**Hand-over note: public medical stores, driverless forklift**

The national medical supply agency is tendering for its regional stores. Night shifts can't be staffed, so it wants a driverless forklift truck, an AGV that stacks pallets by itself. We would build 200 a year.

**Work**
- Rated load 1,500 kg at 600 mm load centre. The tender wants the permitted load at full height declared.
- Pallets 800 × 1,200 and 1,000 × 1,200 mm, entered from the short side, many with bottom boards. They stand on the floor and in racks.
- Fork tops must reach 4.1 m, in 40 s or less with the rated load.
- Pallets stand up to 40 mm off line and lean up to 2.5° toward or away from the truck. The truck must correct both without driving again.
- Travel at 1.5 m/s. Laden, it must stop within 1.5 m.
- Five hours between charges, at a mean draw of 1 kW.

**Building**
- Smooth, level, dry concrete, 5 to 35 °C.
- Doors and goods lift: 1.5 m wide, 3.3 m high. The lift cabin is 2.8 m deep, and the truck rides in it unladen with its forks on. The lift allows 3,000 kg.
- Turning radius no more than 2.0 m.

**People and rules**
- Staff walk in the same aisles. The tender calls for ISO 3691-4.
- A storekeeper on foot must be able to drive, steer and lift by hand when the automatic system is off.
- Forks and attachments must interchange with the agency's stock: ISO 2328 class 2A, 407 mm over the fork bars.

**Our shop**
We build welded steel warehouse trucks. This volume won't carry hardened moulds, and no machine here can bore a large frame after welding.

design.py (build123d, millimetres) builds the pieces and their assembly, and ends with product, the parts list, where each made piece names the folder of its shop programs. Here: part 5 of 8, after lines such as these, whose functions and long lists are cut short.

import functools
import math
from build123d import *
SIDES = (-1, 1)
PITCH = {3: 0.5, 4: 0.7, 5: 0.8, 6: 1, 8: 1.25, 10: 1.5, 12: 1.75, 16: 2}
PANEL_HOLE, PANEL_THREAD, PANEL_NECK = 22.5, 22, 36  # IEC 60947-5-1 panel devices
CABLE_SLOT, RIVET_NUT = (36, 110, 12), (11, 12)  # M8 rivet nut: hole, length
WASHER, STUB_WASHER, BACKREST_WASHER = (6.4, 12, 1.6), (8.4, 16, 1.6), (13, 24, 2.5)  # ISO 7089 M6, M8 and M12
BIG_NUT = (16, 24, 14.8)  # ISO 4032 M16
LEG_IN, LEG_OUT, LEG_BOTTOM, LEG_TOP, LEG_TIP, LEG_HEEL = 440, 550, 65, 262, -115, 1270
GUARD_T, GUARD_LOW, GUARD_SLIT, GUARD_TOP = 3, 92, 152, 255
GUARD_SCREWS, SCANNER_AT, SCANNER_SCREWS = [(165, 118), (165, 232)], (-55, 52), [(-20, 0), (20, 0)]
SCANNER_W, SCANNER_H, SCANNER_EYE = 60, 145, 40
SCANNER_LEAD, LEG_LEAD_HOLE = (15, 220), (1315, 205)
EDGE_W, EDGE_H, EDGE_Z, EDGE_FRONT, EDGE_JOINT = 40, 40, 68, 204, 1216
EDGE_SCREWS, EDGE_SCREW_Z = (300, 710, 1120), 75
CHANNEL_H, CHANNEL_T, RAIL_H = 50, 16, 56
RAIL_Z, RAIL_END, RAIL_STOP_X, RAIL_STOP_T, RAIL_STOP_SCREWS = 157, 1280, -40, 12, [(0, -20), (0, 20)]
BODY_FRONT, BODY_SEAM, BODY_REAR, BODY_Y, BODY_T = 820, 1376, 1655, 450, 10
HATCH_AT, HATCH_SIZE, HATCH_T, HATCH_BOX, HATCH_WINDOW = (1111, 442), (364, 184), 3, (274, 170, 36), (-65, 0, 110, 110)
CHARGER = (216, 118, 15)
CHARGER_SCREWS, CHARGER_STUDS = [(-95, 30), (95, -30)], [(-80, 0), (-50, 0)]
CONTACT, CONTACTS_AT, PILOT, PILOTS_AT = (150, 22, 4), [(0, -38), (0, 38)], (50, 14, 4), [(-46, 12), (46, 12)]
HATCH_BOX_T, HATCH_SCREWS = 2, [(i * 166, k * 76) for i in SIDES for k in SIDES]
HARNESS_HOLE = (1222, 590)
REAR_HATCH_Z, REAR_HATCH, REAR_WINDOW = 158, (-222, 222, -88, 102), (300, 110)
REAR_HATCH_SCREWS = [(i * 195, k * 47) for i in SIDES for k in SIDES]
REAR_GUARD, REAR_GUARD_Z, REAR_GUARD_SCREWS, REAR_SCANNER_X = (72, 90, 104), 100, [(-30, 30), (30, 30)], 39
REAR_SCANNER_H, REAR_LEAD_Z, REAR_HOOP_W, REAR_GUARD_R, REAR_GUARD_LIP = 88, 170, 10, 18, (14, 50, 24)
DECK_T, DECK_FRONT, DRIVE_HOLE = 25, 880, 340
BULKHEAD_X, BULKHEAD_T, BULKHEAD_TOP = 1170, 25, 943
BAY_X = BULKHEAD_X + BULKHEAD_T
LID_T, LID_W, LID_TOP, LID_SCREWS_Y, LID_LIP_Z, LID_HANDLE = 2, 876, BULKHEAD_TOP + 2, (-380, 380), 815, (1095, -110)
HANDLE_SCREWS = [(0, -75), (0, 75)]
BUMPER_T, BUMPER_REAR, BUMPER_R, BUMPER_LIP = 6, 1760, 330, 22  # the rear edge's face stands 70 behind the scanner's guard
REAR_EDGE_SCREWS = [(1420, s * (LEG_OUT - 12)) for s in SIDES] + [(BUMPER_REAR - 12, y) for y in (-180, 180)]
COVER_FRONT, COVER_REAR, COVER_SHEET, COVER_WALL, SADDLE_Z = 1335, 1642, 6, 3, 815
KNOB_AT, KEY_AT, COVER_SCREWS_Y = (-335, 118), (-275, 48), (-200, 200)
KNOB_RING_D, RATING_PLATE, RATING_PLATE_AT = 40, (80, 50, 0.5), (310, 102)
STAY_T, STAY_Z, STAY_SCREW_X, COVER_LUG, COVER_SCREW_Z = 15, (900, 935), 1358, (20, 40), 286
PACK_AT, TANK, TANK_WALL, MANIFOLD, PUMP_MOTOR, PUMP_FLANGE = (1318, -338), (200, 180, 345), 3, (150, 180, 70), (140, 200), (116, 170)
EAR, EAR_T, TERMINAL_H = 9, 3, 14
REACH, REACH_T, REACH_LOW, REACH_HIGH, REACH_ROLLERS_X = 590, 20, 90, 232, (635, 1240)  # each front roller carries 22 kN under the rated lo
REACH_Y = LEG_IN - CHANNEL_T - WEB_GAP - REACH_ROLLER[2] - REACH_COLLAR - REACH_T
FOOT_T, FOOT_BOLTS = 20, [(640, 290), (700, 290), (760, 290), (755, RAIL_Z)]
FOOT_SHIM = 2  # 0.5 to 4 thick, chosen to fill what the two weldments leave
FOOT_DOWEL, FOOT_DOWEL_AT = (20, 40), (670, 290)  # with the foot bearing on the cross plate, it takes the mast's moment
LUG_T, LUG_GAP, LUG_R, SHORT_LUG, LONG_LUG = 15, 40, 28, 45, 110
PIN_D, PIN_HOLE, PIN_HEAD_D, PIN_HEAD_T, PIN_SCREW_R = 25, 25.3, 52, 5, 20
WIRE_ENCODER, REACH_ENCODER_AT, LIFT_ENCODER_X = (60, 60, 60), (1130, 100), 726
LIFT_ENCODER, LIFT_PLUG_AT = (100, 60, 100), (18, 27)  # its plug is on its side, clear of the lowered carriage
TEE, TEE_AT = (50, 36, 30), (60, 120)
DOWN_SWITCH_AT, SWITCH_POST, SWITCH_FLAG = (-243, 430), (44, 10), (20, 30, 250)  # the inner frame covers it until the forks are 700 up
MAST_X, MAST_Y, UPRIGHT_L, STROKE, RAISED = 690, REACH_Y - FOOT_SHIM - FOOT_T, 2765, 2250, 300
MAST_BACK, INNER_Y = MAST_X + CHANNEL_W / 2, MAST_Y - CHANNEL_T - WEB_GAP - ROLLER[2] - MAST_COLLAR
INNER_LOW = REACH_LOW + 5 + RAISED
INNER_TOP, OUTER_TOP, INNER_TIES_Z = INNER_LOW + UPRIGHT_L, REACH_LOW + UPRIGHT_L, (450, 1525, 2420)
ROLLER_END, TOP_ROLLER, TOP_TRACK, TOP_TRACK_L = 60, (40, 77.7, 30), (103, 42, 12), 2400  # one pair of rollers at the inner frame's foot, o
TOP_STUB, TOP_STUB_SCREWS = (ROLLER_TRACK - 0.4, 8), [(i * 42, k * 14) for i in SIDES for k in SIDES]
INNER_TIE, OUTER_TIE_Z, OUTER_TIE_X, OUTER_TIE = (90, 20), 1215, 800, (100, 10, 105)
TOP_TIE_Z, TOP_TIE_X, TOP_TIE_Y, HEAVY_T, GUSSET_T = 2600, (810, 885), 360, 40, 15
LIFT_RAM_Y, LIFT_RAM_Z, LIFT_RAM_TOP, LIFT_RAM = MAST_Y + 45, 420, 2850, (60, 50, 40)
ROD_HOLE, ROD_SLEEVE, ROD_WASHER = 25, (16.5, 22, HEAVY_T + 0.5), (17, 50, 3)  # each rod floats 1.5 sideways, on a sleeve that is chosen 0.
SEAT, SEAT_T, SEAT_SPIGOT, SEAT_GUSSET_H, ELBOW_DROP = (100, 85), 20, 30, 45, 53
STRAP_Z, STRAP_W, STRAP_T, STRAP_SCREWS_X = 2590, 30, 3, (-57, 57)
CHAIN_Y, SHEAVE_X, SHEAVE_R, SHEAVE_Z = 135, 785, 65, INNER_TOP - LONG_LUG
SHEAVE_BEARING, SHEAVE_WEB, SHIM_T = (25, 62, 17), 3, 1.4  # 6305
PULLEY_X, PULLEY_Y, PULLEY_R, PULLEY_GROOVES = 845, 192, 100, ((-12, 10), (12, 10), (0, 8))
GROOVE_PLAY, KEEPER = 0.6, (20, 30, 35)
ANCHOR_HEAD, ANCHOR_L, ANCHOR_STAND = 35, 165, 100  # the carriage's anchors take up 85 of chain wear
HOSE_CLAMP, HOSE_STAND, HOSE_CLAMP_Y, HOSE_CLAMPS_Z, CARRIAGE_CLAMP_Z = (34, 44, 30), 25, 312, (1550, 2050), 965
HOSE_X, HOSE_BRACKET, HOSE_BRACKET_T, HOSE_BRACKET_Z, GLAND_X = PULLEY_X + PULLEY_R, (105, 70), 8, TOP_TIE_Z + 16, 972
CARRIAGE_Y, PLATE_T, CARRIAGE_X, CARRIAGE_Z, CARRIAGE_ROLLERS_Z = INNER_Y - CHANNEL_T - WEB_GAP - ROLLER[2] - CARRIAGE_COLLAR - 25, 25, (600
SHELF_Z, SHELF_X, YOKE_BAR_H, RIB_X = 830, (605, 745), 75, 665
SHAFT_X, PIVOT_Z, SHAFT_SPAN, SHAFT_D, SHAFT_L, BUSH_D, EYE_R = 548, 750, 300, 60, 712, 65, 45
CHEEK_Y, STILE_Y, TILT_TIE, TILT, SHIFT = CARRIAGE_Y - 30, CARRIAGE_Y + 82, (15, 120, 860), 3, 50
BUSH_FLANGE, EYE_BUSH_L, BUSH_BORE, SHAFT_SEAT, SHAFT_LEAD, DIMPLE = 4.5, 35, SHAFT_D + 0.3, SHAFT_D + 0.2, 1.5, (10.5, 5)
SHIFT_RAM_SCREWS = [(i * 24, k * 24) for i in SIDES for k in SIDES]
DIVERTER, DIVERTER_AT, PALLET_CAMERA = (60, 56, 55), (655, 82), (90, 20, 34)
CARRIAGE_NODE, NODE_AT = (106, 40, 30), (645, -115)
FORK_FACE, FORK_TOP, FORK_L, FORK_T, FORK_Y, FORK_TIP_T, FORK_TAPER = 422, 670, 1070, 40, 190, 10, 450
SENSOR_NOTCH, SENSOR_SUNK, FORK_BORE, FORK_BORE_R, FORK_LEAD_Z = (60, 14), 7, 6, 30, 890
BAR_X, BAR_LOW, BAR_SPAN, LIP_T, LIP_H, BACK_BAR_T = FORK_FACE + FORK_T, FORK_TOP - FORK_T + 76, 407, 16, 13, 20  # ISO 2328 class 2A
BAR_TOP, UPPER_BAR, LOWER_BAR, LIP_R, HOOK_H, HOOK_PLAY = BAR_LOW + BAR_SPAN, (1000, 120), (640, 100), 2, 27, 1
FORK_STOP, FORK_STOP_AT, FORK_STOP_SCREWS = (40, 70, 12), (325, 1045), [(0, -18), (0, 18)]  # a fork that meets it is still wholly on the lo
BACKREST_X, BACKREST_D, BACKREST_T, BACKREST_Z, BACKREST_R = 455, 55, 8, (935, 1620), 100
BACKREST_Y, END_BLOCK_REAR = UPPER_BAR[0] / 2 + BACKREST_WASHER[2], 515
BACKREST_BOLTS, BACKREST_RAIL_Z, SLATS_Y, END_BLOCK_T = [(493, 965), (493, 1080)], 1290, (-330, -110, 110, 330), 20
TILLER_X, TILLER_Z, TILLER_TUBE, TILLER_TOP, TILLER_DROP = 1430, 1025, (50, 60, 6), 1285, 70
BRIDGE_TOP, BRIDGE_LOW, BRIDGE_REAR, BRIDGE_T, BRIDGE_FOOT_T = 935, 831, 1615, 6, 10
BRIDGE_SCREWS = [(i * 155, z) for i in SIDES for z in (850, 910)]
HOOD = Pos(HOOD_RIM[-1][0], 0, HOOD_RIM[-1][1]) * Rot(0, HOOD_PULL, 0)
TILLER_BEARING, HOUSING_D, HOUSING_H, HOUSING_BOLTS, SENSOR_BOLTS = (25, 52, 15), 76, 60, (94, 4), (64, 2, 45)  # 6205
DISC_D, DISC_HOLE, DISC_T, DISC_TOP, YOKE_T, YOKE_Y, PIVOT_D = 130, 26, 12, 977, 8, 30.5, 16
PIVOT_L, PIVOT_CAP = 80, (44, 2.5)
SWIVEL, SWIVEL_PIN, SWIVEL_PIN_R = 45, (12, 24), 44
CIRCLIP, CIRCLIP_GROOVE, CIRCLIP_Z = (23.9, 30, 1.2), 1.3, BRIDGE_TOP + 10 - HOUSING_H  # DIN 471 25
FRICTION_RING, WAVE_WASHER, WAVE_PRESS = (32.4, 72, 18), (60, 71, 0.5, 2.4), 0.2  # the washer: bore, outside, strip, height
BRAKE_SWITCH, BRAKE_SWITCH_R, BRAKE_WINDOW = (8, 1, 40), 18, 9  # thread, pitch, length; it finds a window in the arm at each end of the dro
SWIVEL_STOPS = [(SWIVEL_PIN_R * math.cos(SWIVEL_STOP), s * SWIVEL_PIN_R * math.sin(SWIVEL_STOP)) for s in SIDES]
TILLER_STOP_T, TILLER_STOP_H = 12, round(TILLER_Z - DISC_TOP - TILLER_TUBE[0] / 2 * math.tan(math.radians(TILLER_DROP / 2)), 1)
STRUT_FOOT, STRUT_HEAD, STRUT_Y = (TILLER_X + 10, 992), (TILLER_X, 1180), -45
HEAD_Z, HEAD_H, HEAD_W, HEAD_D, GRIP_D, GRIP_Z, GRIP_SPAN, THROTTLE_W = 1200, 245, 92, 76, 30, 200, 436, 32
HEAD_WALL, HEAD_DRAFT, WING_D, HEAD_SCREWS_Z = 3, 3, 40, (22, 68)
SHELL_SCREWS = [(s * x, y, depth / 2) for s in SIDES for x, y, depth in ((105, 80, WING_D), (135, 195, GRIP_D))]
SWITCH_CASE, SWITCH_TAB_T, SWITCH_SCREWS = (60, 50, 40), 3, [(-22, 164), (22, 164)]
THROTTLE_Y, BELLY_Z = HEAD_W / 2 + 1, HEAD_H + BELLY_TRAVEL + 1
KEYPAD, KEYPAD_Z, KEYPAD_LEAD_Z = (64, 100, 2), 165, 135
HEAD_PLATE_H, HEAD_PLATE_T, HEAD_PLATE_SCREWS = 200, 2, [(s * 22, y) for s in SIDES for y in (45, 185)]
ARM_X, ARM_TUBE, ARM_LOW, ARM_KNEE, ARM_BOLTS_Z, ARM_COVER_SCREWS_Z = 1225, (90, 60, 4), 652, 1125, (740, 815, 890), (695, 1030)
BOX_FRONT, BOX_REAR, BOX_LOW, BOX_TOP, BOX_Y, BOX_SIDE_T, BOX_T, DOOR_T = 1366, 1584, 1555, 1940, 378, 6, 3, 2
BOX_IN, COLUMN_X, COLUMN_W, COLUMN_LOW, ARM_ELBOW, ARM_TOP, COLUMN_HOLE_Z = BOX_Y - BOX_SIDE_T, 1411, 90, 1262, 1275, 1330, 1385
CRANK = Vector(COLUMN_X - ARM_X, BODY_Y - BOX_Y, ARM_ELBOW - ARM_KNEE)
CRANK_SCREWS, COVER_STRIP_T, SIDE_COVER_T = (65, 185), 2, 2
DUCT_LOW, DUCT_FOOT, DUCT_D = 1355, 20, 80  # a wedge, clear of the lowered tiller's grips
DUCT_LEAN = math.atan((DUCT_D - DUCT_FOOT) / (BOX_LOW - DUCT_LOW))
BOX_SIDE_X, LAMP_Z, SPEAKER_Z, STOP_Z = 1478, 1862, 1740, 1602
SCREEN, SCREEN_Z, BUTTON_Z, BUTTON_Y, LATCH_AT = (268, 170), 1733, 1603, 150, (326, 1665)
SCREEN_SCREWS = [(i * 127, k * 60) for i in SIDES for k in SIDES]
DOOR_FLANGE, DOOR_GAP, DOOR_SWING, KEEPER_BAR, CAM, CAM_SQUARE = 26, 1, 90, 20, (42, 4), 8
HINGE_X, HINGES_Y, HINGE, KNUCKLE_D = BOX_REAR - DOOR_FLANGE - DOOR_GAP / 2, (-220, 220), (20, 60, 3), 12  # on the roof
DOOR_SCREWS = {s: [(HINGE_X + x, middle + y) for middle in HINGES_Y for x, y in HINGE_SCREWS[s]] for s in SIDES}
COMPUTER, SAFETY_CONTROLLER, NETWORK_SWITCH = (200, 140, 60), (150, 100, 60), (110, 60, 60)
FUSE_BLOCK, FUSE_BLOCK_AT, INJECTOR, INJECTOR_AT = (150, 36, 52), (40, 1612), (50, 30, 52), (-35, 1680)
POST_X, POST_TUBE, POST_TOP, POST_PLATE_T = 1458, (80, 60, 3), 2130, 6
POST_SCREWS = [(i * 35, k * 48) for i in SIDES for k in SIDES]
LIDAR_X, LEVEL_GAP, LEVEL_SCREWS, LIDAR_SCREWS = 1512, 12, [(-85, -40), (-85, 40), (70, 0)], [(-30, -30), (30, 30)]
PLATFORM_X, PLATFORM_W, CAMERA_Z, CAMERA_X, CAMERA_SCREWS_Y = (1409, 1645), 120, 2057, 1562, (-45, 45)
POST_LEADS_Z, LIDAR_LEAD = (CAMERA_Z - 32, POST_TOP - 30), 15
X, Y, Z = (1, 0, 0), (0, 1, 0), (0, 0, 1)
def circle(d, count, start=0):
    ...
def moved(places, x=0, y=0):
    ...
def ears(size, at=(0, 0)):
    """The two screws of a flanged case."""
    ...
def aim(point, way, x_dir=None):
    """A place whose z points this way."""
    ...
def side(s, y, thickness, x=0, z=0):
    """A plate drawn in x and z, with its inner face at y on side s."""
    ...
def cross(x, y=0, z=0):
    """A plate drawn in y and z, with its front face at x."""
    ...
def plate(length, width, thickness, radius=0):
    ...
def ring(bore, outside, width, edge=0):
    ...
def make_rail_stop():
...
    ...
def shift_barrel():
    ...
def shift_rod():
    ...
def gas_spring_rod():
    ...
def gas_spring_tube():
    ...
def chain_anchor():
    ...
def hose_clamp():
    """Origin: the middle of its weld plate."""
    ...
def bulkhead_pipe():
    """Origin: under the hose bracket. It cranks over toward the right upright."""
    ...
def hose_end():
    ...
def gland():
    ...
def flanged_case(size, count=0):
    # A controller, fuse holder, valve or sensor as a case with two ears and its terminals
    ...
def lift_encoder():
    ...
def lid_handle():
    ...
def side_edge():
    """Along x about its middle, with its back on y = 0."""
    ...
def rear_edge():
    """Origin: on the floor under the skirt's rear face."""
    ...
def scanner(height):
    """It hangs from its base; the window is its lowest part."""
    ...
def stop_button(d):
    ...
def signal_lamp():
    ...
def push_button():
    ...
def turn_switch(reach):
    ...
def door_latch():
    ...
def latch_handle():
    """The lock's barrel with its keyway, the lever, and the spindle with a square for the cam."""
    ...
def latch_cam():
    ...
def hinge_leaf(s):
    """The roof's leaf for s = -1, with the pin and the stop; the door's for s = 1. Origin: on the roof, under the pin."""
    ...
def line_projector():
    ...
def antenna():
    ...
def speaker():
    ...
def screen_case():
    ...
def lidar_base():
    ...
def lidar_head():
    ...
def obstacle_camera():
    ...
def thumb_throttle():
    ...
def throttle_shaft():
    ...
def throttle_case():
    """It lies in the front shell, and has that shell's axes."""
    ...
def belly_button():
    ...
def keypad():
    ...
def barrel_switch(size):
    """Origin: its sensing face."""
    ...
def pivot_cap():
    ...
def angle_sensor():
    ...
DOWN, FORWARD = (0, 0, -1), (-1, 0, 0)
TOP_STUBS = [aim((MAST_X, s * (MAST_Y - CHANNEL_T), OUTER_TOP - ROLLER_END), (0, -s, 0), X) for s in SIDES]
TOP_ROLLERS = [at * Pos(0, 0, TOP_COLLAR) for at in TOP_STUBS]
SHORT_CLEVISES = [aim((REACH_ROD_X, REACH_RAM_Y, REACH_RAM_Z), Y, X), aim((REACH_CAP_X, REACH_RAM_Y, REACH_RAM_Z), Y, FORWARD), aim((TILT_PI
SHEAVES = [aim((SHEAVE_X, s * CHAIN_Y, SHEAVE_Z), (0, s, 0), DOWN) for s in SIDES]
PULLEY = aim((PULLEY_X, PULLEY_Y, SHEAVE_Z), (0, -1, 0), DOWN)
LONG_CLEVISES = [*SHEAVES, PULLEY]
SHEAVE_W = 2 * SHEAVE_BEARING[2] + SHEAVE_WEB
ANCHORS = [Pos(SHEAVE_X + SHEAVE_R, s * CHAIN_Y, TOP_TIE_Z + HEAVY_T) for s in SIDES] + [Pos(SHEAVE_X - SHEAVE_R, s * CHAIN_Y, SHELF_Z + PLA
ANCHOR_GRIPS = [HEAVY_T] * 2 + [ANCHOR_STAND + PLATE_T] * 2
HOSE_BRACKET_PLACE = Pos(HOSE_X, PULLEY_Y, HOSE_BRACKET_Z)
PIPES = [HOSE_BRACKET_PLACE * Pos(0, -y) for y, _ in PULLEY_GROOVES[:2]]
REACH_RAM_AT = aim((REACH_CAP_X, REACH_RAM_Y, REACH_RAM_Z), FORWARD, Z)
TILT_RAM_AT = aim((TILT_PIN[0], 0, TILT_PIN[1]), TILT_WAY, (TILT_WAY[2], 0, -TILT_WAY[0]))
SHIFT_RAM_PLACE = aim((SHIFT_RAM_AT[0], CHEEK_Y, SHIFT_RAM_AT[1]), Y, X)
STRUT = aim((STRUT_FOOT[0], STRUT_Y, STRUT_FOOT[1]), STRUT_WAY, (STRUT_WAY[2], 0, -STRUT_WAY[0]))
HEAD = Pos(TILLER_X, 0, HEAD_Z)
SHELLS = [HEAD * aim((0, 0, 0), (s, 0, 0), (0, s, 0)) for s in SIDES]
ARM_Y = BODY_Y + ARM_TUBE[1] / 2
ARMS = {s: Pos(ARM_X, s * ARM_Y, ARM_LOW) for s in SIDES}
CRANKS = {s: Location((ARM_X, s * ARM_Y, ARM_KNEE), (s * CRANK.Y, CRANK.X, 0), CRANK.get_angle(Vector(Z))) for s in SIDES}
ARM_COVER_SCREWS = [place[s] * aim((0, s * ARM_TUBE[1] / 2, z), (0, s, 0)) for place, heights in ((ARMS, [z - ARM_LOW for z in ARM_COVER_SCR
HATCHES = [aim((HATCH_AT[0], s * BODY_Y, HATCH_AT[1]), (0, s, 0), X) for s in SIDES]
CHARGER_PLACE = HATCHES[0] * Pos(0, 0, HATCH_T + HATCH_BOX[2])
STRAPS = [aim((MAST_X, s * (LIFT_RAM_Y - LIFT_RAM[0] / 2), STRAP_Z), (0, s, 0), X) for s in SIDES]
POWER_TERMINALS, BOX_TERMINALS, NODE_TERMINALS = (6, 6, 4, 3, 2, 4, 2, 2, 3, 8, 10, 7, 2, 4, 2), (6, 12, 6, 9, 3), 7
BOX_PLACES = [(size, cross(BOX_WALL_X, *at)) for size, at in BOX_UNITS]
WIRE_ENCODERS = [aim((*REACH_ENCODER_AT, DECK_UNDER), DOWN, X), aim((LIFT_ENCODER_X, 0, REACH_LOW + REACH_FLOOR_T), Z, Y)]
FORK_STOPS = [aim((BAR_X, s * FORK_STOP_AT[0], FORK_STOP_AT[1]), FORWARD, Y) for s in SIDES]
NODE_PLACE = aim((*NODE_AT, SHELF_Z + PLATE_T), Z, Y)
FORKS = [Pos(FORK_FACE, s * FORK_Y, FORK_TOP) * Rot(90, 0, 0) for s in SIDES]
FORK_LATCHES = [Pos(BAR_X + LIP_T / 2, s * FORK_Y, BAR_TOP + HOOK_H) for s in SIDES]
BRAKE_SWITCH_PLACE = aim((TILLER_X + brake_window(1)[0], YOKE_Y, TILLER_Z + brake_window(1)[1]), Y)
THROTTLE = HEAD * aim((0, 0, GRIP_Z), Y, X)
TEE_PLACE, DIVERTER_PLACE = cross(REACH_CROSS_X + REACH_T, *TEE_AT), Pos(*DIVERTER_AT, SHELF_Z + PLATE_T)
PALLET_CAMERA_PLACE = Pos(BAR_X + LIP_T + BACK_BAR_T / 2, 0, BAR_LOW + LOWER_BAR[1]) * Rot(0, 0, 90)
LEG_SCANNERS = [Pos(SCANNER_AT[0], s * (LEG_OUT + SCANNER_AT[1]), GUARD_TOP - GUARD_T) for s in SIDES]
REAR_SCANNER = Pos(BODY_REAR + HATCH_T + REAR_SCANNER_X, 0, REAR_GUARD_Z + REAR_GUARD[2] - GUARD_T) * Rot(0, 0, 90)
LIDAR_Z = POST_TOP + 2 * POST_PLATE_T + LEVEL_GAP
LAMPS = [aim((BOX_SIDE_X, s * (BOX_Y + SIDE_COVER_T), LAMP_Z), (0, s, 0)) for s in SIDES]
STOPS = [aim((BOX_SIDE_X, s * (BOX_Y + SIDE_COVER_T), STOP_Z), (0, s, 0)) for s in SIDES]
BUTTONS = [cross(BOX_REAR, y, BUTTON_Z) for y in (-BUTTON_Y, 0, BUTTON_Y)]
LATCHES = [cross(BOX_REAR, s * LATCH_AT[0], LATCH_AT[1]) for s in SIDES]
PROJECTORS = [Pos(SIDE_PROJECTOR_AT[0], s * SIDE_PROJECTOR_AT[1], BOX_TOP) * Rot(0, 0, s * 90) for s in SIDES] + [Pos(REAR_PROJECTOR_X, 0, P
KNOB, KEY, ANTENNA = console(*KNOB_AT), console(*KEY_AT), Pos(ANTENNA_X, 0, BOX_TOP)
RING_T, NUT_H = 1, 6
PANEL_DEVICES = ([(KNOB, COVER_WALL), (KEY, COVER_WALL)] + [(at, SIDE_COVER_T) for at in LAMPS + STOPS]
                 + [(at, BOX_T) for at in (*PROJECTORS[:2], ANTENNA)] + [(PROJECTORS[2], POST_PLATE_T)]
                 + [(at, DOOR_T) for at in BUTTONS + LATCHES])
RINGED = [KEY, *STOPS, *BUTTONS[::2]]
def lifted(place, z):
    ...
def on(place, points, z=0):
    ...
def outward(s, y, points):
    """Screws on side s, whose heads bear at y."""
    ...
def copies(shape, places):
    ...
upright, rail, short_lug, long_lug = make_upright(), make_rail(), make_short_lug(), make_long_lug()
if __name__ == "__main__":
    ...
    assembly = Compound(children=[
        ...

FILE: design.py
        *copies(short_lug, [lifted(at, z) for at in SHORT_CLEVISES[::2] for z in (-LUG_GAP / 2 - LUG_T, LUG_GAP / 2)]),  # Short lug
        *copies(long_lug, [lifted(at, z) for at in LONG_CLEVISES for z in (-LUG_GAP / 2 - LUG_T, LUG_GAP / 2)]),  # Long lug
        *copies(make_clevis_pin(), [lifted(at, -LUG_GAP / 2 - LUG_T - PIN_HEAD_T) for at in SHORT_CLEVISES + LONG_CLEVISES]),  # Clevis pin
        *copies(cap_screw(6, 16), [at * Pos(-PIN_SCREW_R, 0, -LUG_GAP / 2 - LUG_T - PIN_HEAD_T) * Rot(180, 0, 0) for at in SHORT_CLEVISES + LONG_CLEVISES]),  # Pin screw
        REACH_RAM_AT * reach_barrel(),  # Reach cylinder barrel-1
        REACH_RAM_AT * reach_rod(),  # Reach cylinder rod-1
        *copies(make_rail_stop(), [side(s, LEG_IN - CHANNEL_T - RAIL_STOP_T, RAIL_STOP_T, RAIL_STOP_X, RAIL_Z) for s in SIDES]),  # Rail stop
        *copies(cap_screw(12, 25), [aim((x, s * (LEG_IN - CHANNEL_T - RAIL_STOP_T), z), (0, -s, 0)) for s in SIDES for x, z in moved(RAIL_STOP_SCREWS, RAIL_STOP_X, RAIL_Z)]),  # Rail stop screw
        WIRE_ENCODERS[0] * flanged_case(WIRE_ENCODER, 1),  # Draw-wire encoder-1
        WIRE_ENCODERS[1] * lift_encoder(),  # Lift encoder-1
        *copies(cap_screw(5, 12), [screw for at, size in zip(WIRE_ENCODERS, (WIRE_ENCODER, LIFT_ENCODER)) for screw in on(at, ears(size), EAR_T)]),  # Wire encoder screw
        TEE_PLACE * flanged_case(TEE),  # Hose tee-1
        DIVERTER_PLACE * flanged_case(DIVERTER, 1),  # Diverter valve-1
        *copies(cap_screw(5, 12), on(TEE_PLACE, ears(TEE), EAR_T) + on(DIVERTER_PLACE, ears(DIVERTER), EAR_T)),  # Valve screw
        NODE_PLACE * flanged_case(CARRIAGE_NODE, NODE_TERMINALS),  # Carriage node-1
        *copies(cap_screw(5, 12), on(NODE_PLACE, ears(CARRIAGE_NODE), EAR_T)),  # Node screw
        # Mast
        *copies(upright, [aim((MAST_X, s * y, z), (0, 0, up), (-s * up, 0, 0)) for y, z, up in ((MAST_Y, OUTER_TOP, -1), (INNER_Y, INNER_LOW, 1)) for s in SIDES]),  # Upright
        *copies(make_guide_channel(), [aim((MAST_X, s * INNER_Y, INNER_TOP - TOP_TRACK_L), Z, (s, 0, 0)) for s in SIDES]),  # Guide channel
        Pos(MAST_BACK + SWITCH_FLAG[0] / 2, DOWN_SWITCH_AT[0], INNER_TIES_Z[0] + INNER_TIE[0] / 2) * make_switch_flag(),  # Switch flag-1
        *copies(make_top_roller_stub(), TOP_STUBS),  # Top roller stub
        *copies(inner_ring(TOP_ROLLER), TOP_ROLLERS),  # Top roller inner ring
        *copies(outer_ring(TOP_ROLLER, 2), TOP_ROLLERS),  # Top roller outer ring
        *copies(ring(*STUB_WASHER), [washer for at in TOP_STUBS for washer in on(at * Rot(180, 0, 0), TOP_STUB_SCREWS, CHANNEL_T)]),  # Stub washer
        *copies(cap_screw(8, 25), [screw for at in TOP_STUBS for screw in on(at * Rot(180, 0, 0), TOP_STUB_SCREWS, CHANNEL_T + STUB_WASHER[2])]),  # Stub screw
        *copies(make_mast_foot(), [side(s, MAST_Y, FOOT_T, MAST_X, RAIL_Z) for s in SIDES]),  # Mast foot
        *copies(make_foot_shim(), [side(s, MAST_Y + FOOT_T, FOOT_SHIM, MAST_X, RAIL_Z) for s in SIDES]),  # Foot shim
        *copies(cap_screw(16, 40), [at for s in SIDES for at in outward(s, REACH_Y + REACH_T, FOOT_BOLTS)]),  # Mast bolt
        *copies(dowel(*FOOT_DOWEL), [at for s in SIDES for at in outward(s, REACH_Y + REACH_T - FOOT_DOWEL[1], [FOOT_DOWEL_AT])]),  # Mast dowel
        Pos(OUTER_TIE_X, 0, OUTER_TIE_Z) * make_outer_tie(),  # Outer tie-1
        Pos(MAST_BACK, 0, TOP_TIE_Z) * make_top_tie(),  # Top tie-1
        *copies(make_top_gusset(), [side(s, MAST_Y - GUSSET_T, GUSSET_T, MAST_BACK, TOP_TIE_Z + HEAVY_T) for s in SIDES]),  # Top gusset
        *copies(make_cylinder_seat(), [Pos(MAST_X, s * MAST_Y, LIFT_RAM_Z - SEAT_T) * Rot(0, 0, 90 - 90 * s) for s in SIDES]),  # Cylinder seat
        *copies(make_seat_gusset(), [aim((MAST_X + x - s * BODY_T / 2, s * MAST_Y, LIFT_RAM_Z - SEAT_T), (s, 0, 0), (0, s, 0)) for s in SIDES for x in (-38, 38)]),  # Seat gusset
        *copies(make_cylinder_saddle(), [lifted(at, MAST_Y + LIFT_RAM[0] / 2 - LIFT_RAM_Y) for at in STRAPS]),  # Cylinder saddle
        *copies(hose_clamp(), [*[Pos(MAST_BACK, HOSE_CLAMP_Y, z) for z in HOSE_CLAMPS_Z], Pos(CARRIAGE_X[1], PULLEY_Y, CARRIAGE_CLAMP_Z)]),  # Hose clamp
        HOSE_BRACKET_PLACE * make_hose_bracket(),  # Hose bracket-1
        *copies(bulkhead_pipe(), PIPES),  # Bulkhead pipe
        *copies(hose_end(), [lifted(at, HOSE_BRACKET_T) for at in PIPES]),  # Hose end
        Pos(GLAND_X, PULLEY_Y, HOSE_BRACKET_Z + HOSE_BRACKET_T) * gland(),  # Cable gland-1
        *copies(make_cylinder_strap(), STRAPS),  # Cylinder strap
        *copies(cap_screw(8, 16), [screw for at in STRAPS for screw in on(at, [(x, 0) for x in STRAP_SCREWS_X], STRAP_T)]),  # Strap screw
        *copies(lift_barrel(), [Pos(MAST_X, s * LIFT_RAM_Y, LIFT_RAM_Z) for s in SIDES]),  # Lift cylinder barrel
        *copies(lift_rod(), [Pos(MAST_X, s * LIFT_RAM_Y, INNER_TOP) for s in SIDES]),  # Lift cylinder rod
        *copies(elbow_fitting(), [Pos(MAST_X, s * LIFT_RAM_Y, LIFT_RAM_Z - SEAT_T) for s in SIDES]),  # Elbow fitting
        *copies(ring(*ROD_SLEEVE), [Pos(MAST_X, s * LIFT_RAM_Y, INNER_TOP) for s in SIDES]),  # Rod sleeve
        *copies(ring(*ROD_WASHER), [Pos(MAST_X, s * LIFT_RAM_Y, INNER_TOP + ROD_SLEEVE[2]) for s in SIDES]),  # Rod washer
        *copies(cap_screw(16, 70), [Pos(MAST_X, s * LIFT_RAM_Y, INNER_TOP + ROD_SLEEVE[2] + ROD_WASHER[2]) for s in SIDES]),  # Rod screw
        *copies(make_inner_tie(), [cross(MAST_BACK, 0, z) for z in INNER_TIES_Z]),  # Inner tie
        Pos(MAST_X, 0, INNER_TOP) * make_crown_plate(),  # Crown plate-1
        *copies(make_chain_keeper(), [Pos(SHEAVE_X, s * CHAIN_Y, INNER_TOP - KEEPER[2]) for s in SIDES]),  # Chain keeper
        *copies(make_chain_sheave(), [lifted(at, -SHEAVE_W / 2) for at in SHEAVES]),  # Chain sheave
        *copies(outer_ring(SHEAVE_BEARING), [lifted(at, z) for at in SHEAVES for z in (-SHEAVE_W / 2, SHEAVE_WEB / 2)]),  # Sheave bearing outer ring
        *copies(inner_ring(SHEAVE_BEARING), [lifted(at, z) for at in SHEAVES for z in (-SHEAVE_W / 2, SHEAVE_WEB / 2)]),  # Sheave bearing inner ring
        *copies(ring(PIN_D + 0.1, 35, SHIM_T), [lifted(at, z) for at in SHEAVES for z in (-SHEAVE_W / 2 - SHIM_T, SHEAVE_W / 2)]),  # Sheave shim
        *copies(ring(PIN_D + 0.1, 35, SHEAVE_WEB), [lifted(at, -SHEAVE_WEB / 2) for at in SHEAVES]),  # Sheave spacer
        lifted(PULLEY, (1 - LUG_GAP) / 2) * make_hose_pulley(),  # Hose pulley-1
        *copies(chain_anchor(), ANCHORS),  # Chain anchor
        *copies(nut(*BIG_NUT), [lifted(at, -grip - BIG_NUT[2] * k) for k in (1, 2) for at, grip in zip(ANCHORS, ANCHOR_GRIPS)] + [lifted(at, -ANCHOR_STAND) for at in ANCHORS[2:]]),  # Anchor nut
        # Carriage and forks
        *copies(make_carriage_plate(), [side(s, CARRIAGE_Y, PLATE_T, SHAFT_X, PIVOT_Z) for s in SIDES]),  # Carriage plate
        Pos(SHELF_X[0], 0, SHELF_Z) * make_carriage_shelf(),  # Carriage shelf-1
        *copies(make_carriage_bar(), [cross(CARRIAGE_X[0] + 8, 0, CARRIAGE_Z - YOKE_BAR_H / 2), cross(RIB_X, 0, SHELF_Z - YOKE_BAR_H / 2)]),  # Carriage bar
        *copies(shaft_bush(), [aim((SHAFT_X, s * CARRIAGE_Y, PIVOT_Z), (0, s, 0)) for s in SIDES] + [aim((SHAFT_X, s * (STILE_Y + PLATE_T), PIVOT_Z + z), (0, -s, 0)) for s in SIDES for z in (0, SHAFT_SPAN)]),  # Shaft bush
        *copies(make_tilt_cheek(), [side(s, CHEEK_Y, PLATE_T, SHAFT_X, PIVOT_Z) for s in SIDES]),  # Tilt cheek
        cross(SHAFT_X - EYE_R, 0, TILT_TIE[2]) * make_tilt_tie(),  # Tilt tie-1
        *copies(make_guide_shaft(), [aim((SHAFT_X, 0, PIVOT_Z + z), Y, way) for z, way in ((0, DOWN), (SHAFT_SPAN, Z))]),  # Guide shaft
        *copies(set_screw(10, 20), [lifted(aim((SHAFT_X, s * (CHEEK_Y + PLATE_T / 2), PIVOT_Z + z), way), SHAFT_D / 2 - DIMPLE[1] + 20) for z, way in ((0, DOWN), (SHAFT_SPAN, Z)) for s in SIDES]),  # Shaft set screw
        TILT_RAM_AT * tilt_barrel(),  # Tilt cylinder barrel-1
        TILT_RAM_AT * tilt_rod(),  # Tilt cylinder rod-1
        aim((SHAFT_X, -EYE_BUSH_L / 2, PIVOT_Z + SHAFT_SPAN), Y) * ring(BUSH_BORE, BUSH_D + 0.08, EYE_BUSH_L, 0.5),  # Eye bush-1
        SHIFT_RAM_PLACE * shift_barrel(),  # Shift cylinder barrel-1
        SHIFT_RAM_PLACE * shift_rod(),  # Shift cylinder rod-1
        *copies(cap_screw(10, 45), on(SHIFT_RAM_PLACE, SHIFT_RAM_SCREWS, PLATE_T)),  # Shift cylinder screw
        lifted(SHIFT_RAM_PLACE, STILE_Y + PLATE_T - CHEEK_Y) * cap_screw(12, 45),  # Shift rod screw-1
        *copies(make_stile(), [side(s, STILE_Y, PLATE_T, SHAFT_X, PIVOT_Z) for s in SIDES]),  # Stile
        Pos(BAR_X, 0, BAR_TOP - UPPER_BAR[1]) * make_upper_fork_bar(),  # Upper fork bar-1
        Pos(BAR_X, 0, BAR_LOW) * make_lower_fork_bar(),  # Lower fork bar-1
        Pos(BAR_X + LIP_T, 0, BAR_TOP - UPPER_BAR[1] + 10) * make_upper_back_bar(),  # Upper back bar-1
        Pos(BAR_X + LIP_T, 0, BAR_LOW + LIP_H) * make_lower_back_bar(),  # Lower back bar-1
        *copies(make_end_block(), [side(s, UPPER_BAR[0] / 2 - END_BLOCK_T, END_BLOCK_T, BAR_X + LIP_T, BAR_TOP) for s in SIDES]),  # End block
        *copies(fork(), FORKS),  # Fork
        *copies(fork_latch(), FORK_LATCHES),  # Fork latch
        *copies(fork_latch_pin(), FORK_LATCHES),  # Fork latch pin
        *copies(make_fork_stop(), FORK_STOPS),  # Fork stop
        *copies(cap_screw(12, 25), [screw for at in FORK_STOPS for screw in on(at, FORK_STOP_SCREWS, FORK_STOP[2])]),  # Fork stop screw
        *copies(headed(10, 4, 8, 20), [aim((FORK_FACE - FORK_L + SENSOR_NOTCH[0], s * FORK_Y, FORK_TOP - SENSOR_SUNK), FORWARD) for s in SIDES]),  # Fork tip sensor
        PALLET_CAMERA_PLACE * flanged_case(PALLET_CAMERA, 1),  # Pallet camera-1
        *copies(cap_screw(5, 10), on(PALLET_CAMERA_PLACE, ears(PALLET_CAMERA), EAR_T)),  # Pallet camera screw
        Pos(BACKREST_X, 0, BACKREST_Z[0]) * make_backrest_hoop(),  # Backrest hoop-1
        Pos(BACKREST_X + BACKREST_D / 2, 0, BACKREST_RAIL_Z) * make_backrest_rail(),  # Backrest rail-1
        *copies(make_backrest_slat(), [aim((BACKREST_X + BACKREST_D / 2, y - BACKREST_T / 2, (BACKREST_RAIL_Z + BACKREST_Z[1]) / 2), Y, X) for y in SLATS_Y]),  # Backrest slat
        *copies(ring(*BACKREST_WASHER), [at for s in SIDES for at in outward(s, UPPER_BAR[0] / 2, BACKREST_BOLTS)]),  # Backrest washer
        *copies(cap_screw(12, 25), [at for s in SIDES for at in outward(s, BACKREST_Y + BACKREST_T, BACKREST_BOLTS)]),  # Backrest bolt

        # Covers, guards and bumper
        *copies(make_cover_stay(), [aim(shoulder_top(y + STAY_T / 2, -COVER_WALL).position, (0, -1, 0), X) for y in COVER_SCREWS_Y]),  # Cover stay
        Pos(COVER_FRONT, 0, 0) * make_rear_cover(),  # Rear cover-1
        console(*RATING_PLATE_AT) * plate(*RATING_PLATE, 4),  # Rating plate-1
        *copies(button_screw(6, 12), cover_screws(WASHER[2])),  # Cover screw
        Pos(BULKHEAD_X + BULKHEAD_T / 2, 0, LID_TOP) * make_battery_lid(),  # Battery lid-1
        *copies(button_screw(6, 10), [Pos(BULKHEAD_X + BULKHEAD_T / 2, y, LID_TOP) for y in LID_SCREWS_Y] + [aim((DECK_FRONT - LID_T, y, LID_LIP_Z), FORWARD) for y in LID_SCREWS_Y]),  # Lid screw
        lid_slope() * lid_handle(),  # Lid handle-1
        *copies(button_screw(4, 8), on(lid_slope(), HANDLE_SCREWS, 2)),  # Handle screw
        HATCHES[0] * make_hatch_plate(),  # Hatch plate-1
        lifted(HATCHES[0], HATCH_T) * make_hatch_box(),  # Hatch box-1
        CHARGER_PLACE * charging_plate(),  # Charging plate-1
        *copies(contact(CONTACT), on(CHARGER_PLACE, CONTACTS_AT, CHARGER[2] + 1 - CONTACT[2])),  # Charging contact
        *copies(contact(PILOT), on(CHARGER_PLACE, PILOTS_AT, CHARGER[2] + 1 - PILOT[2])),  # Pilot contact
        *copies(cap_screw(6, 10), [at * Rot(180, 0, 0) for at in on(CHARGER_PLACE, CHARGER_SCREWS, -HATCH_BOX_T)]),  # Charging plate screw
        HATCHES[1] * make_blanking_plate(),  # Blanking plate-1
        *copies(button_screw(6, 12), [screw for at in HATCHES for screw in on(at, HATCH_SCREWS, HATCH_T)]),  # Hatch screw
        cross(BODY_REAR, 0, REAR_HATCH_Z) * make_rear_hatch(),  # Rear hatch-1
        *copies(button_screw(8, 12), on(cross(BODY_REAR, 0, REAR_HATCH_Z), REAR_HATCH_SCREWS, HATCH_T)),  # Rear hatch screw
        Pos(BODY_REAR + HATCH_T, 0, REAR_GUARD_Z) * make_rear_guard(),  # Rear guard-1
        *copies(clinch_nut(6), [aim((BODY_REAR, y, REAR_GUARD_Z + z), FORWARD) for y, z in REAR_GUARD_SCREWS]),  # Hatch nut
        *copies(button_screw(6, 10), on(cross(BODY_REAR + HATCH_T, 0, REAR_GUARD_Z), REAR_GUARD_SCREWS, GUARD_T)),  # Rear guard screw
        REAR_SCANNER * scanner(REAR_SCANNER_H),  # Rear scanner-1
        Pos(0, -LEG_OUT, 0) * make_left_guard_wall(),  # Left guard wall-1
        Pos(0, LEG_OUT, 0) * make_right_guard_wall(),  # Right guard wall-1
        *copies(make_guard_top(), [Pos(0, s * LEG_OUT, GUARD_TOP - GUARD_T * (s > 0)) * Rot(90 - 90 * s, 0, 0) for s in SIDES]),  # Guard top
        *copies(make_guard_foot(), [Pos(0, s * LEG_OUT, GUARD_LOW - GUARD_T * (s > 0)) * Rot(90 - 90 * s, 0, 0) for s in SIDES]),  # Guard foot
        *copies(button_screw(8, 12), [at for s in SIDES for at in outward(s, LEG_OUT + GUARD_T, GUARD_SCREWS)]),  # Guard screw
        *copies(scanner(SCANNER_H), LEG_SCANNERS),  # Leg safety scanner
        *copies(button_screw(5, 12), [screw for at in (*LEG_SCANNERS, REAR_SCANNER) for screw in on(at, SCANNER_SCREWS, GUARD_T)]),  # Scanner screw
        *copies(side_edge(), [Pos((EDGE_FRONT + EDGE_JOINT) / 2, s * LEG_OUT, EDGE_Z) * Rot(0, 0, 90 - 90 * s) for s in SIDES]),  # Side safety edge
        Pos(BODY_REAR, 0, 0) * rear_edge(),  # Rear safety edge-1
        *copies(cap_screw(6, 16), [at for s in SIDES for at in outward(s, LEG_OUT + 9, [(x, EDGE_SCREW_Z) for x in EDGE_SCREWS])] + on(Pos(0, 0, LEG_BOTTOM + BUMPER_T), REAR_EDGE_SCREWS)),  # Edge screw
        Pos(BODY_REAR, 0, LEG_BOTTOM) * make_bumper_carrier(),  # Bumper carrier-1
        *copies(button_screw(8, 16), on(Pos(0, 0, LEG_BOTTOM + BUMPER_T), bumper_screws())),  # Bumper screw
        *copies(grommet(BODY_T), [side(s, LEG_IN, BODY_T, *HARNESS_HOLE) for s in SIDES]),  # Body grommet
        # Tiller
        Pos(TILLER_X, 0, BRIDGE_TOP) * make_tiller_bridge(),  # Tiller bridge-1
        cross(BAY_X, 0, BRIDGE_TOP) * make_bridge_foot(),  # Bridge foot-1
        *copies(cap_screw(10, 35), [aim((BULKHEAD_X, y, z), FORWARD) for y, z in BRIDGE_SCREWS]),  # Bridge screw
        Pos(TILLER_X, 0, BRIDGE_TOP) * make_tiller_housing(),  # Tiller housing-1
        *copies(cap_screw(6, 16), on(Pos(TILLER_X, 0, BRIDGE_TOP + 10), circle(*HOUSING_BOLTS))),  # Housing screw
        *copies(outer_ring(TILLER_BEARING), [Pos(TILLER_X, 0, BRIDGE_TOP + 10 - z) for z in (TILLER_BEARING[2], HOUSING_H)]),  # Tiller bearing outer ring
        *copies(inner_ring(TILLER_BEARING), [Pos(TILLER_X, 0, BRIDGE_TOP + 10 - z) for z in (TILLER_BEARING[2], HOUSING_H)]),  # Tiller bearing inner ring
        Pos(TILLER_X, 0, DISC_TOP) * make_tiller_spindle(),  # Tiller spindle-1
        Pos(TILLER_X, 0, DISC_TOP - DISC_T) * make_tiller_disc(),  # Tiller disc-1
        Pos(TILLER_X, 0, BRIDGE_TOP + 10) * make_friction_ring(),  # Friction ring-1
        Pos(TILLER_X, 0, BRIDGE_TOP + 10 + FRICTION_RING[2] - WAVE_PRESS) * wave_washer(),  # Wave washer-1
        Pos(TILLER_X, 0, BRIDGE_TOP + 10 - HOUSING_H - 17) * angle_sensor(),  # Tiller encoder-1
        Pos(TILLER_X, 0, BRIDGE_TOP + 10 - HOUSING_H - 17) * ring(TILLER_BEARING[0], 33, 15),  # Tiller encoder hub-1
        Pos(TILLER_X, 0, CIRCLIP_Z - CIRCLIP_GROOVE) * circlip(),  # Spindle circlip-1
        *copies(cap_screw(4, 25), [aim((x, y, BRIDGE_TOP + 10 - HOUSING_H - 17), DOWN) for x, y in moved(circle(*SENSOR_BOLTS), TILLER_X)]),  # Tiller encoder screw
        *copies(dowel(*SWIVEL_PIN), on(Pos(TILLER_X, 0, BRIDGE_TOP), SWIVEL_STOPS) + [Pos(TILLER_X + SWIVEL_PIN_R, 0, DISC_TOP - SWIVEL_PIN[1])]),  # Swivel stop pin
        *copies(make_tiller_yoke(), [side(s, YOKE_Y, YOKE_T, TILLER_X, TILLER_Z) for s in SIDES]),  # Tiller yoke
        cross(TILLER_X + TILLER_TUBE[0] / 2, 0, DISC_TOP + TILLER_STOP_H / 2) * make_tiller_stop(),  # Tiller stop-1
        Pos(TILLER_X, 0, TILLER_Z) * make_tiller_arm(),  # Tiller arm-1
        aim((TILLER_X, -PIVOT_L / 2, TILLER_Z), Y) * dowel(PIVOT_D, PIVOT_L),  # Tiller pivot pin-1
        aim((TILLER_X, -YOKE_Y - YOKE_T, TILLER_Z), (0, -1, 0)) * pivot_cap(),  # Pivot cap-1
        lifted(BRAKE_SWITCH_PLACE, 0.5) * barrel_switch(BRAKE_SWITCH),  # Tiller brake switch-1
        lifted(BRAKE_SWITCH_PLACE, YOKE_T) * nut(BRAKE_SWITCH[0], 13, 4),  # Brake switch nut-1
        STRUT * gas_spring_rod(),  # Gas spring rod-1
        STRUT * gas_spring_tube(),  # Gas spring tube-1
        *copies(shoulder_screw(), outward(-1, YOKE_Y + YOKE_T, [STRUT_FOOT]) + outward(-1, TILLER_TUBE[1] / 2, [STRUT_HEAD])),  # Gas spring screw
        SHELLS[0] * make_head_front_shell(),  # Head front shell-1
        SHELLS[1] * make_head_rear_shell(),  # Head rear shell-1
        *copies(cap_screw(6, 10), [shell * Pos(0, y, TILLER_TUBE[0] / 2 + HEAD_WALL) for shell in SHELLS for y in HEAD_SCREWS_Z]),  # Head screw
        lifted(SHELLS[1], HEAD_D / 2) * make_head_plate(),  # Head plate-1
        *copies(headed(6.6, 2.6, 3.5, 13), on(SHELLS[1], HEAD_PLATE_SCREWS, HEAD_D / 2 + HEAD_PLATE_T) + [SHELLS[1] * Pos(x, y, HEAD_WALL) for x, y, _ in SHELL_SCREWS]),  # Shell screw
        SHELLS[0] * Pos(0, KEYPAD_Z, HEAD_D / 2) * keypad(),  # Keypad-1
        SHELLS[0] * throttle_case(),  # Throttle case-1
        THROTTLE * throttle_shaft(),  # Throttle shaft-1
        *copies(thumb_throttle(), [HEAD * aim((0, s * THROTTLE_Y, GRIP_Z), (0, s, 0), (-s, 0, 0)) for s in SIDES]),  # Thumb throttle
        lifted(HEAD, BELLY_Z) * belly_button(),  # Belly button-1
        *copies(headed(6.6, 2.6, 3.5, 13), [at * Rot(180, 0, 0) for at in on(SHELLS[0], SWITCH_SCREWS, SWITCH_CASE[2] / 2 - SWITCH_TAB_T)]),  # Switch screw
        HOOD * make_tiller_hood(),  # Tiller hood-1
        *copies(button_screw(6, 12), hood_screws(WASHER[2])),  # Hood screw
        *copies(ring(*WASHER), cover_screws(0) + hood_screws(0)),  # Cover washer
        # Gantry
        ARMS[-1] * make_left_arm(),  # Left arm-1
        ARMS[1] * make_right_arm(),  # Right arm-1
        CRANKS[-1] * make_left_crank(),  # Left crank-1
        CRANKS[1] * make_right_crank(),  # Right crank-1
        Pos(COLUMN_X, -ARM_Y + CRANK.Y, ARM_ELBOW) * make_left_arm_top(),  # Left arm top-1
        Pos(COLUMN_X, ARM_Y - CRANK.Y, ARM_ELBOW) * make_right_arm_top(),  # Right arm top-1
        *copies(cap_screw(10, 16), [at for s in SIDES for at in outward(s, BODY_Y + ARM_TUBE[2], [(ARM_X, z) for z in ARM_BOLTS_Z])]),  # Arm bolt
        *copies(make_arm_cover(), [ARMS[s] * side(s, ARM_TUBE[1] / 2, COVER_STRIP_T) for s in SIDES]),  # Arm cover
        *copies(make_crank_cover(), [CRANKS[s] * side(s, ARM_TUBE[1] / 2, COVER_STRIP_T) for s in SIDES]),  # Crank cover
        *copies(ring(8, *RIVET_NUT), [lifted(at, -RIVET_NUT[1]) for at in ARM_COVER_SCREWS]),  # Rivet nut
        *copies(button_screw(8, 12), [lifted(at, COVER_STRIP_T) for at in ARM_COVER_SCREWS]),  # Arm cover screw
        *copies(make_box_side(), [side(s, BOX_IN, BOX_SIDE_T, BOX_FRONT, BOX_LOW) for s in SIDES]),  # Box side
        *copies(make_side_cover(), [side(s, BOX_Y, SIDE_COVER_T, BOX_FRONT, BOX_LOW) for s in SIDES]),  # Side cover
        *copies(make_door_keeper(), [cross(BOX_REAR - PANEL_NECK, s * (BOX_IN - KEEPER_BAR / 2), LATCH_AT[1]) for s in SIDES]),  # Door keeper
        Pos(BOX_FRONT, 0, BOX_LOW) * make_box_shell(),  # Box shell-1
        cross(BOX_FRONT + BOX_T, 0, BOX_LOW) * make_mounting_plate(),  # Mounting plate-1
        *copies(make_column_duct(), [aim((COLUMN_X, s * (BOX_IN - DUCT_FOOT), DUCT_LOW), (0, -s * math.sin(DUCT_LEAN), math.cos(DUCT_LEAN)), (-s, 0, 0)) for s in SIDES]),  # Column duct
        *copies(grommet(BOX_SIDE_T), [side(s, BOX_IN, BOX_SIDE_T, COLUMN_X, COLUMN_HOLE_Z) for s in SIDES]),  # Column grommet
        *copies(grommet(BOX_T), [*[Pos(COLUMN_X, s * (BOX_IN - DUCT_D / 2), BOX_LOW) for s in SIDES], Pos(POST_X, 0, BOX_TOP - BOX_T)]),  # Box grommet
        BOX_PLACES[0][1] * flanged_case(COMPUTER, BOX_TERMINALS[0]),  # Navigation computer-1
        BOX_PLACES[1][1] * flanged_case(SAFETY_CONTROLLER, BOX_TERMINALS[1]),  # Safety controller-1
        BOX_PLACES[2][1] * flanged_case(NETWORK_SWITCH, BOX_TERMINALS[2]),  # Network switch-1
        BOX_PLACES[3][1] * flanged_case(FUSE_BLOCK, BOX_TERMINALS[3]),  # Fuse block-1
        BOX_PLACES[4][1] * flanged_case(INJECTOR, BOX_TERMINALS[4]),  # Power injector-1
        *copies(cap_screw(5, 8), [screw for size, at in BOX_PLACES for screw in on(at, ears(size), EAR_T)]),  # Box unit screw
        Pos(BOX_REAR, 0, BOX_LOW) * make_box_door(),  # Box door-1
        *copies(hinge_leaf(-1), [Pos(HINGE_X, y, BOX_TOP) for y in HINGES_Y]),  # Roof hinge leaf
        *copies(hinge_leaf(1), [Pos(HINGE_X, y, BOX_TOP) for y in HINGES_Y]),  # Door hinge leaf
        *copies(button_screw(4, 10), on(Pos(0, 0, BOX_TOP), DOOR_SCREWS[1] + DOOR_SCREWS[-1], HINGE[2])),  # Door screw
        *copies(clinch_nut(4), [at * Rot(180, 0, 0) for at in on(Pos(0, 0, BOX_TOP), DOOR_SCREWS[1], -DOOR_T) + on(lid_slope(), HANDLE_SCREWS, -LID_T) + on(Pos(0, 0, BOX_TOP), DOOR_SCREWS[-1], -BOX_T)]),  # Sheet nut
        *copies(clinch_nut(6), [aim((x, y, BOX_TOP - BOX_T), DOWN) for x, y in moved(POST_SCREWS, POST_X)]),  # Post nut
        *copies(cable_bush(), [*[at for s in SIDES for at in outward(s, LEG_OUT, [SCANNER_LEAD])], cross(BODY_REAR + HATCH_T + GUARD_T, 0, REAR_LEAD_Z), *[cross(POST_X + POST_TUBE[0] / 2, 0, z) for z in POST_LEADS_Z], Pos(LIDAR_X + LIDAR_LEAD, 0, POST_TOP + POST_PLATE_T)]),  # Cable bush
        cross(BOX_REAR, 0, SCREEN_Z) * screen_case(),  # Touch screen-1
        cross(BOX_REAR + 6, 0, SCREEN_Z) * plate(222, 144, 1.5),  # Screen glass-1
        *copies(cap_screw(4, 8), [aim((BOX_REAR - DOOR_T, y, SCREEN_Z + z), FORWARD) for y, z in SCREEN_SCREWS]),  # Screen screw
        lifted(KNOB, RING_T) * stop_button(62),  # Emergency disconnect-1
        KNOB * ring(PANEL_HOLE, KNOB_RING_D, RING_T),  # Knob ring-1
        *copies(stop_button(44), [lifted(at, RING_T) for at in STOPS]),  # Emergency stop button
        *copies(turn_switch(36), [lifted(at, RING_T) for at in (KEY, BUTTONS[0])]),  # Key switch
        lifted(BUTTONS[2], RING_T) * turn_switch(24),  # Mode switch-1
        BUTTONS[1] * push_button(),  # Reset button-1
        *copies(ring(PANEL_HOLE, 72, RING_T), RINGED),  # Legend ring
        *copies(signal_lamp(), LAMPS),  # Signal lamp
        *copies(door_latch(), LATCHES),  # Door latch
        *copies(latch_handle(), LATCHES),  # Latch handle
        *copies(latch_cam(), [lifted(at, -PANEL_NECK - 0.2) * Rot(0, 0, 90 - 90 * s) for s, at in zip(SIDES, LATCHES)]),  # Latch cam
        *copies(headed(14, 3.5, 5, 10), [lifted(at, -PANEL_NECK - 0.2 - CAM[1]) * Rot(180, 0, 0) for at in LATCHES]),  # Cam screw
        *copies(line_projector(), PROJECTORS),  # Line projector
        ANTENNA * antenna(),  # Antenna-1
        *copies(nut(PANEL_THREAD, 27, NUT_H), [lifted(at, -grip - NUT_H) for at, grip in PANEL_DEVICES]),  # Panel nut
        *copies(speaker(), [aim((BOX_SIDE_X, s * BOX_IN, SPEAKER_Z), (0, s, 0)) for s in SIDES]),  # Speaker
        *copies(button_screw(6, 16), [aim((BOX_SIDE_X, s * (BOX_Y + SIDE_COVER_T), SPEAKER_Z), (0, s, 0)) for s in SIDES]),  # Speaker screw
        Pos(POST_X, 0, BOX_TOP) * make_post_foot(),  # Post foot-1
        Pos(POST_X, 0, BOX_TOP + POST_PLATE_T) * make_sensor_post(),  # Sensor post-1
        Pos(POST_X, 0, POST_TOP) * make_post_platform(),  # Post platform-1
        Pos(CAMERA_X, 0, CAMERA_Z) * make_camera_shelf(),  # Camera shelf-1
        *copies(cap_screw(6, 14), on(Pos(POST_X, 0, BOX_TOP), POST_SCREWS, POST_PLATE_T)),  # Post screw
        Pos(CAMERA_X, 0, CAMERA_Z) * obstacle_camera(),  # Obstacle camera-1
        *copies(cap_screw(5, 12), [Pos(CAMERA_X, y, CAMERA_Z + POST_PLATE_T) for y in CAMERA_SCREWS_Y]),  # Camera screw
        *copies(ring(6.4, 12, LEVEL_GAP), on(Pos(LIDAR_X, 0, POST_TOP), LEVEL_SCREWS, POST_PLATE_T)),  # Levelling spacer
        Pos(LIDAR_X, 0, LIDAR_Z - POST_PLATE_T) * make_levelling_plate(),  # Levelling plate-1
        *copies(cap_screw(6, 25), on(Pos(LIDAR_X, 0, LIDAR_Z), LEVEL_SCREWS)),  # Levelling screw
        Pos(LIDAR_X, 0, LIDAR_Z) * lidar_base(),  # Navigation lidar-1
        Pos(LIDAR_X, 0, LIDAR_Z + 55) * lidar_head(),  # Lidar window-1
        *copies(cap_screw(5, 12), [aim((x, y, LIDAR_Z - POST_PLATE_T), DOWN) for x, y in moved(LIDAR_SCREWS, LIDAR_X)]),  # Lidar screw
    ])

    S355, S235, C45 = "structural steel S355", "mild steel S235", "steel C45"
    YELLOW, BLACK, GREY, DARK = "#f5a800 paint", "#1c1c1e paint", "#4a4b50 paint", "#333438 paint"

    def made(material, finish, *names):
        return {name: {"folder": name.lower().replace(" ", "_"), "material": material, "finish": finish} for name in names}

    def bought(name, finish, grams=None, threads=(), material=None):
        extra = {"grams": grams, "threads": list(threads), "material": material}
        return {"bought": name, "finish": finish, **{key: value for key, value in extra.items() if value}}

    def standard(name, *pieces):
        return {piece: {"bought": name, **({"finish": "zinc steel"} if name.startswith("ISO7380") else {})} for piece in pieces}

    def female(d, points, start, end, pitch=None):
        return [{"male": False, "d": d, "pitch": pitch or PITCH[d], "from": [x, y, start], "to": [x, y, end]} for x, y in points]

    def male(d, start, end, pitch=None):
        return [{"male": True, "d": d, "pitch": pitch or PITCH[d], "from": [0, 0, start], "to": [0, 0, end]}]

    def flank(d, x, y, dx, dy, pitch=1.5):
        """A thread in a flank of the manifold."""
        return {"male": False, "d": d, "pitch": pitch, "from": [x, y, MANIFOLD[2] / 2], "to": [x + dx, y + dy, MANIFOLD[2] / 2]}

    MIDDLE, NECK = [(0, 0)], male(PANEL_THREAD, 0, -PANEL_NECK, 1.5)
    GEARBOX = "helical-bevel wheel drive gearbox 25:1, 600 N m, 1000 N m in an emergency stop"
    MOTOR = "AC traction motor 24 V 1.5 kW 6 N m 2800 rpm"
    BRAKE = "spring-applied brake 24 V 40 W 27 N m"
    STEERING, PLANETARY = "servo motor 24 V 400 W 1.27 N m 3000 rpm with absolute encoder", "planetary reducer 50:1, size 80, with a long bearing nose for 5 kN radial"
    CASTOR = "sprung swivel castor 125 x 45, polyurethane"
    LIFT_CYLINDER = "hydraulic plunger cylinder 40 x 2250 single-acting, 200 bar, with hose-burst valve"
    REACH_CYLINDER = "hydraulic cylinder 50/30 x 590 double-acting, 200 bar"
    TILT_CYLINDER = "hydraulic cylinder 80/35 x 26 double-acting, 200 bar, with load-holding valve and position encoder"
    SHIFT_CYLINDER = "hydraulic cylinder 50/25 x 100 double-acting, 200 bar, with position encoder"
    SLEWING, MAST_ROLLER, REACH_BEARING = "crossed roller slewing bearing RU178", "sealed mast roller bearing 45 x 107.7 x 30", "sealed mast roller bearing 55 x 123 x 38"
    SAFE_ANGLE = "multi-turn absolute safety encoder 24 V, PL d, with measuring pinion of 17 teeth, module 3"
    DRIVE_WHEEL, SCREEN_UNIT, LIDAR = "drive wheel 260 x 105, polyurethane on iron", "touch screen 10 inch 24 V 10 W", "navigation lidar 360 degrees 24 V 10 W"
    CHARGING = "charging contact plate 24 V 120 A with two pilot contacts"
    GAS_SPRING, TILLER_ENCODER = "gas spring 6/15, 400 N", "hollow-shaft absolute encoder 25 mm, 24 V, with clamp hub"
    TOP_BEARING, LOAD_TYRE = "sealed mast roller bearing 40 x 77.7 x 30", "press-on tyre 210 x 80 x 160, polyurethane cast on a steel band with its bore -0.05/-0.15, 1500 kg at 6 km/h and 2200 kg standing"
    FORK_PIN, DOOR_HINGE, DOOR_LATCH = "spring-loaded index plunger 12 mm, M20 x 1.5", "torque hinge 60 x 40, 8 N m, with a stop at 90 degrees", "quarter-turn cabinet latch with lever, lock and detents"
    BATTERY_UNIT = "lithium iron phosphate traction battery 24 V 280 Ah, with management, protection, thermistors, a fused, switched charging port and a DIN 43589 plug and socket for 320 A"
    THROTTLE_UNIT = "tiller switch unit 24 V, CAN: spring-centred Hall butterfly throttle and sprung belly reversing button"
    pieces = {
        **made(S355, YELLOW, "Deck", "Leg plate", "Rail", "Side plate", "Front wall", "Bulkhead", "Riser", "Reach lug"),
        **made(S235, YELLOW, "Left leg shell", "Right leg shell", "Leg nose", "Leg end", "Vent panel", "Skirt", "Steering stop", "Bumper lug", "Pack bracket", "Cover lug",
               "Hatch plate", "Hatch box", "Blanking plate", "Rear hatch", "Edge strip"),
        **made(S355, BLACK, "Reach side plate", "Reach cross plate", "Reach floor", "Roller stub", "Short lug", "Long lug", "Upright", "Mast foot", "Top tie", "Top gusset", "Cylinder seat", "Seat gusset",
               "Cylinder saddle", "Inner tie", "Crown plate", "Carriage plate", "Carriage shelf", "Carriage bar", "Tilt cheek", "Tilt tie", "Stile", "Upper fork bar", "Lower fork bar", "Upper back bar",
               "Lower back bar", "End block", "Drive plate", "Tiller spindle", "Guide channel", "Encoder shelf", "Reach roller stub", "Mast roller stub"),
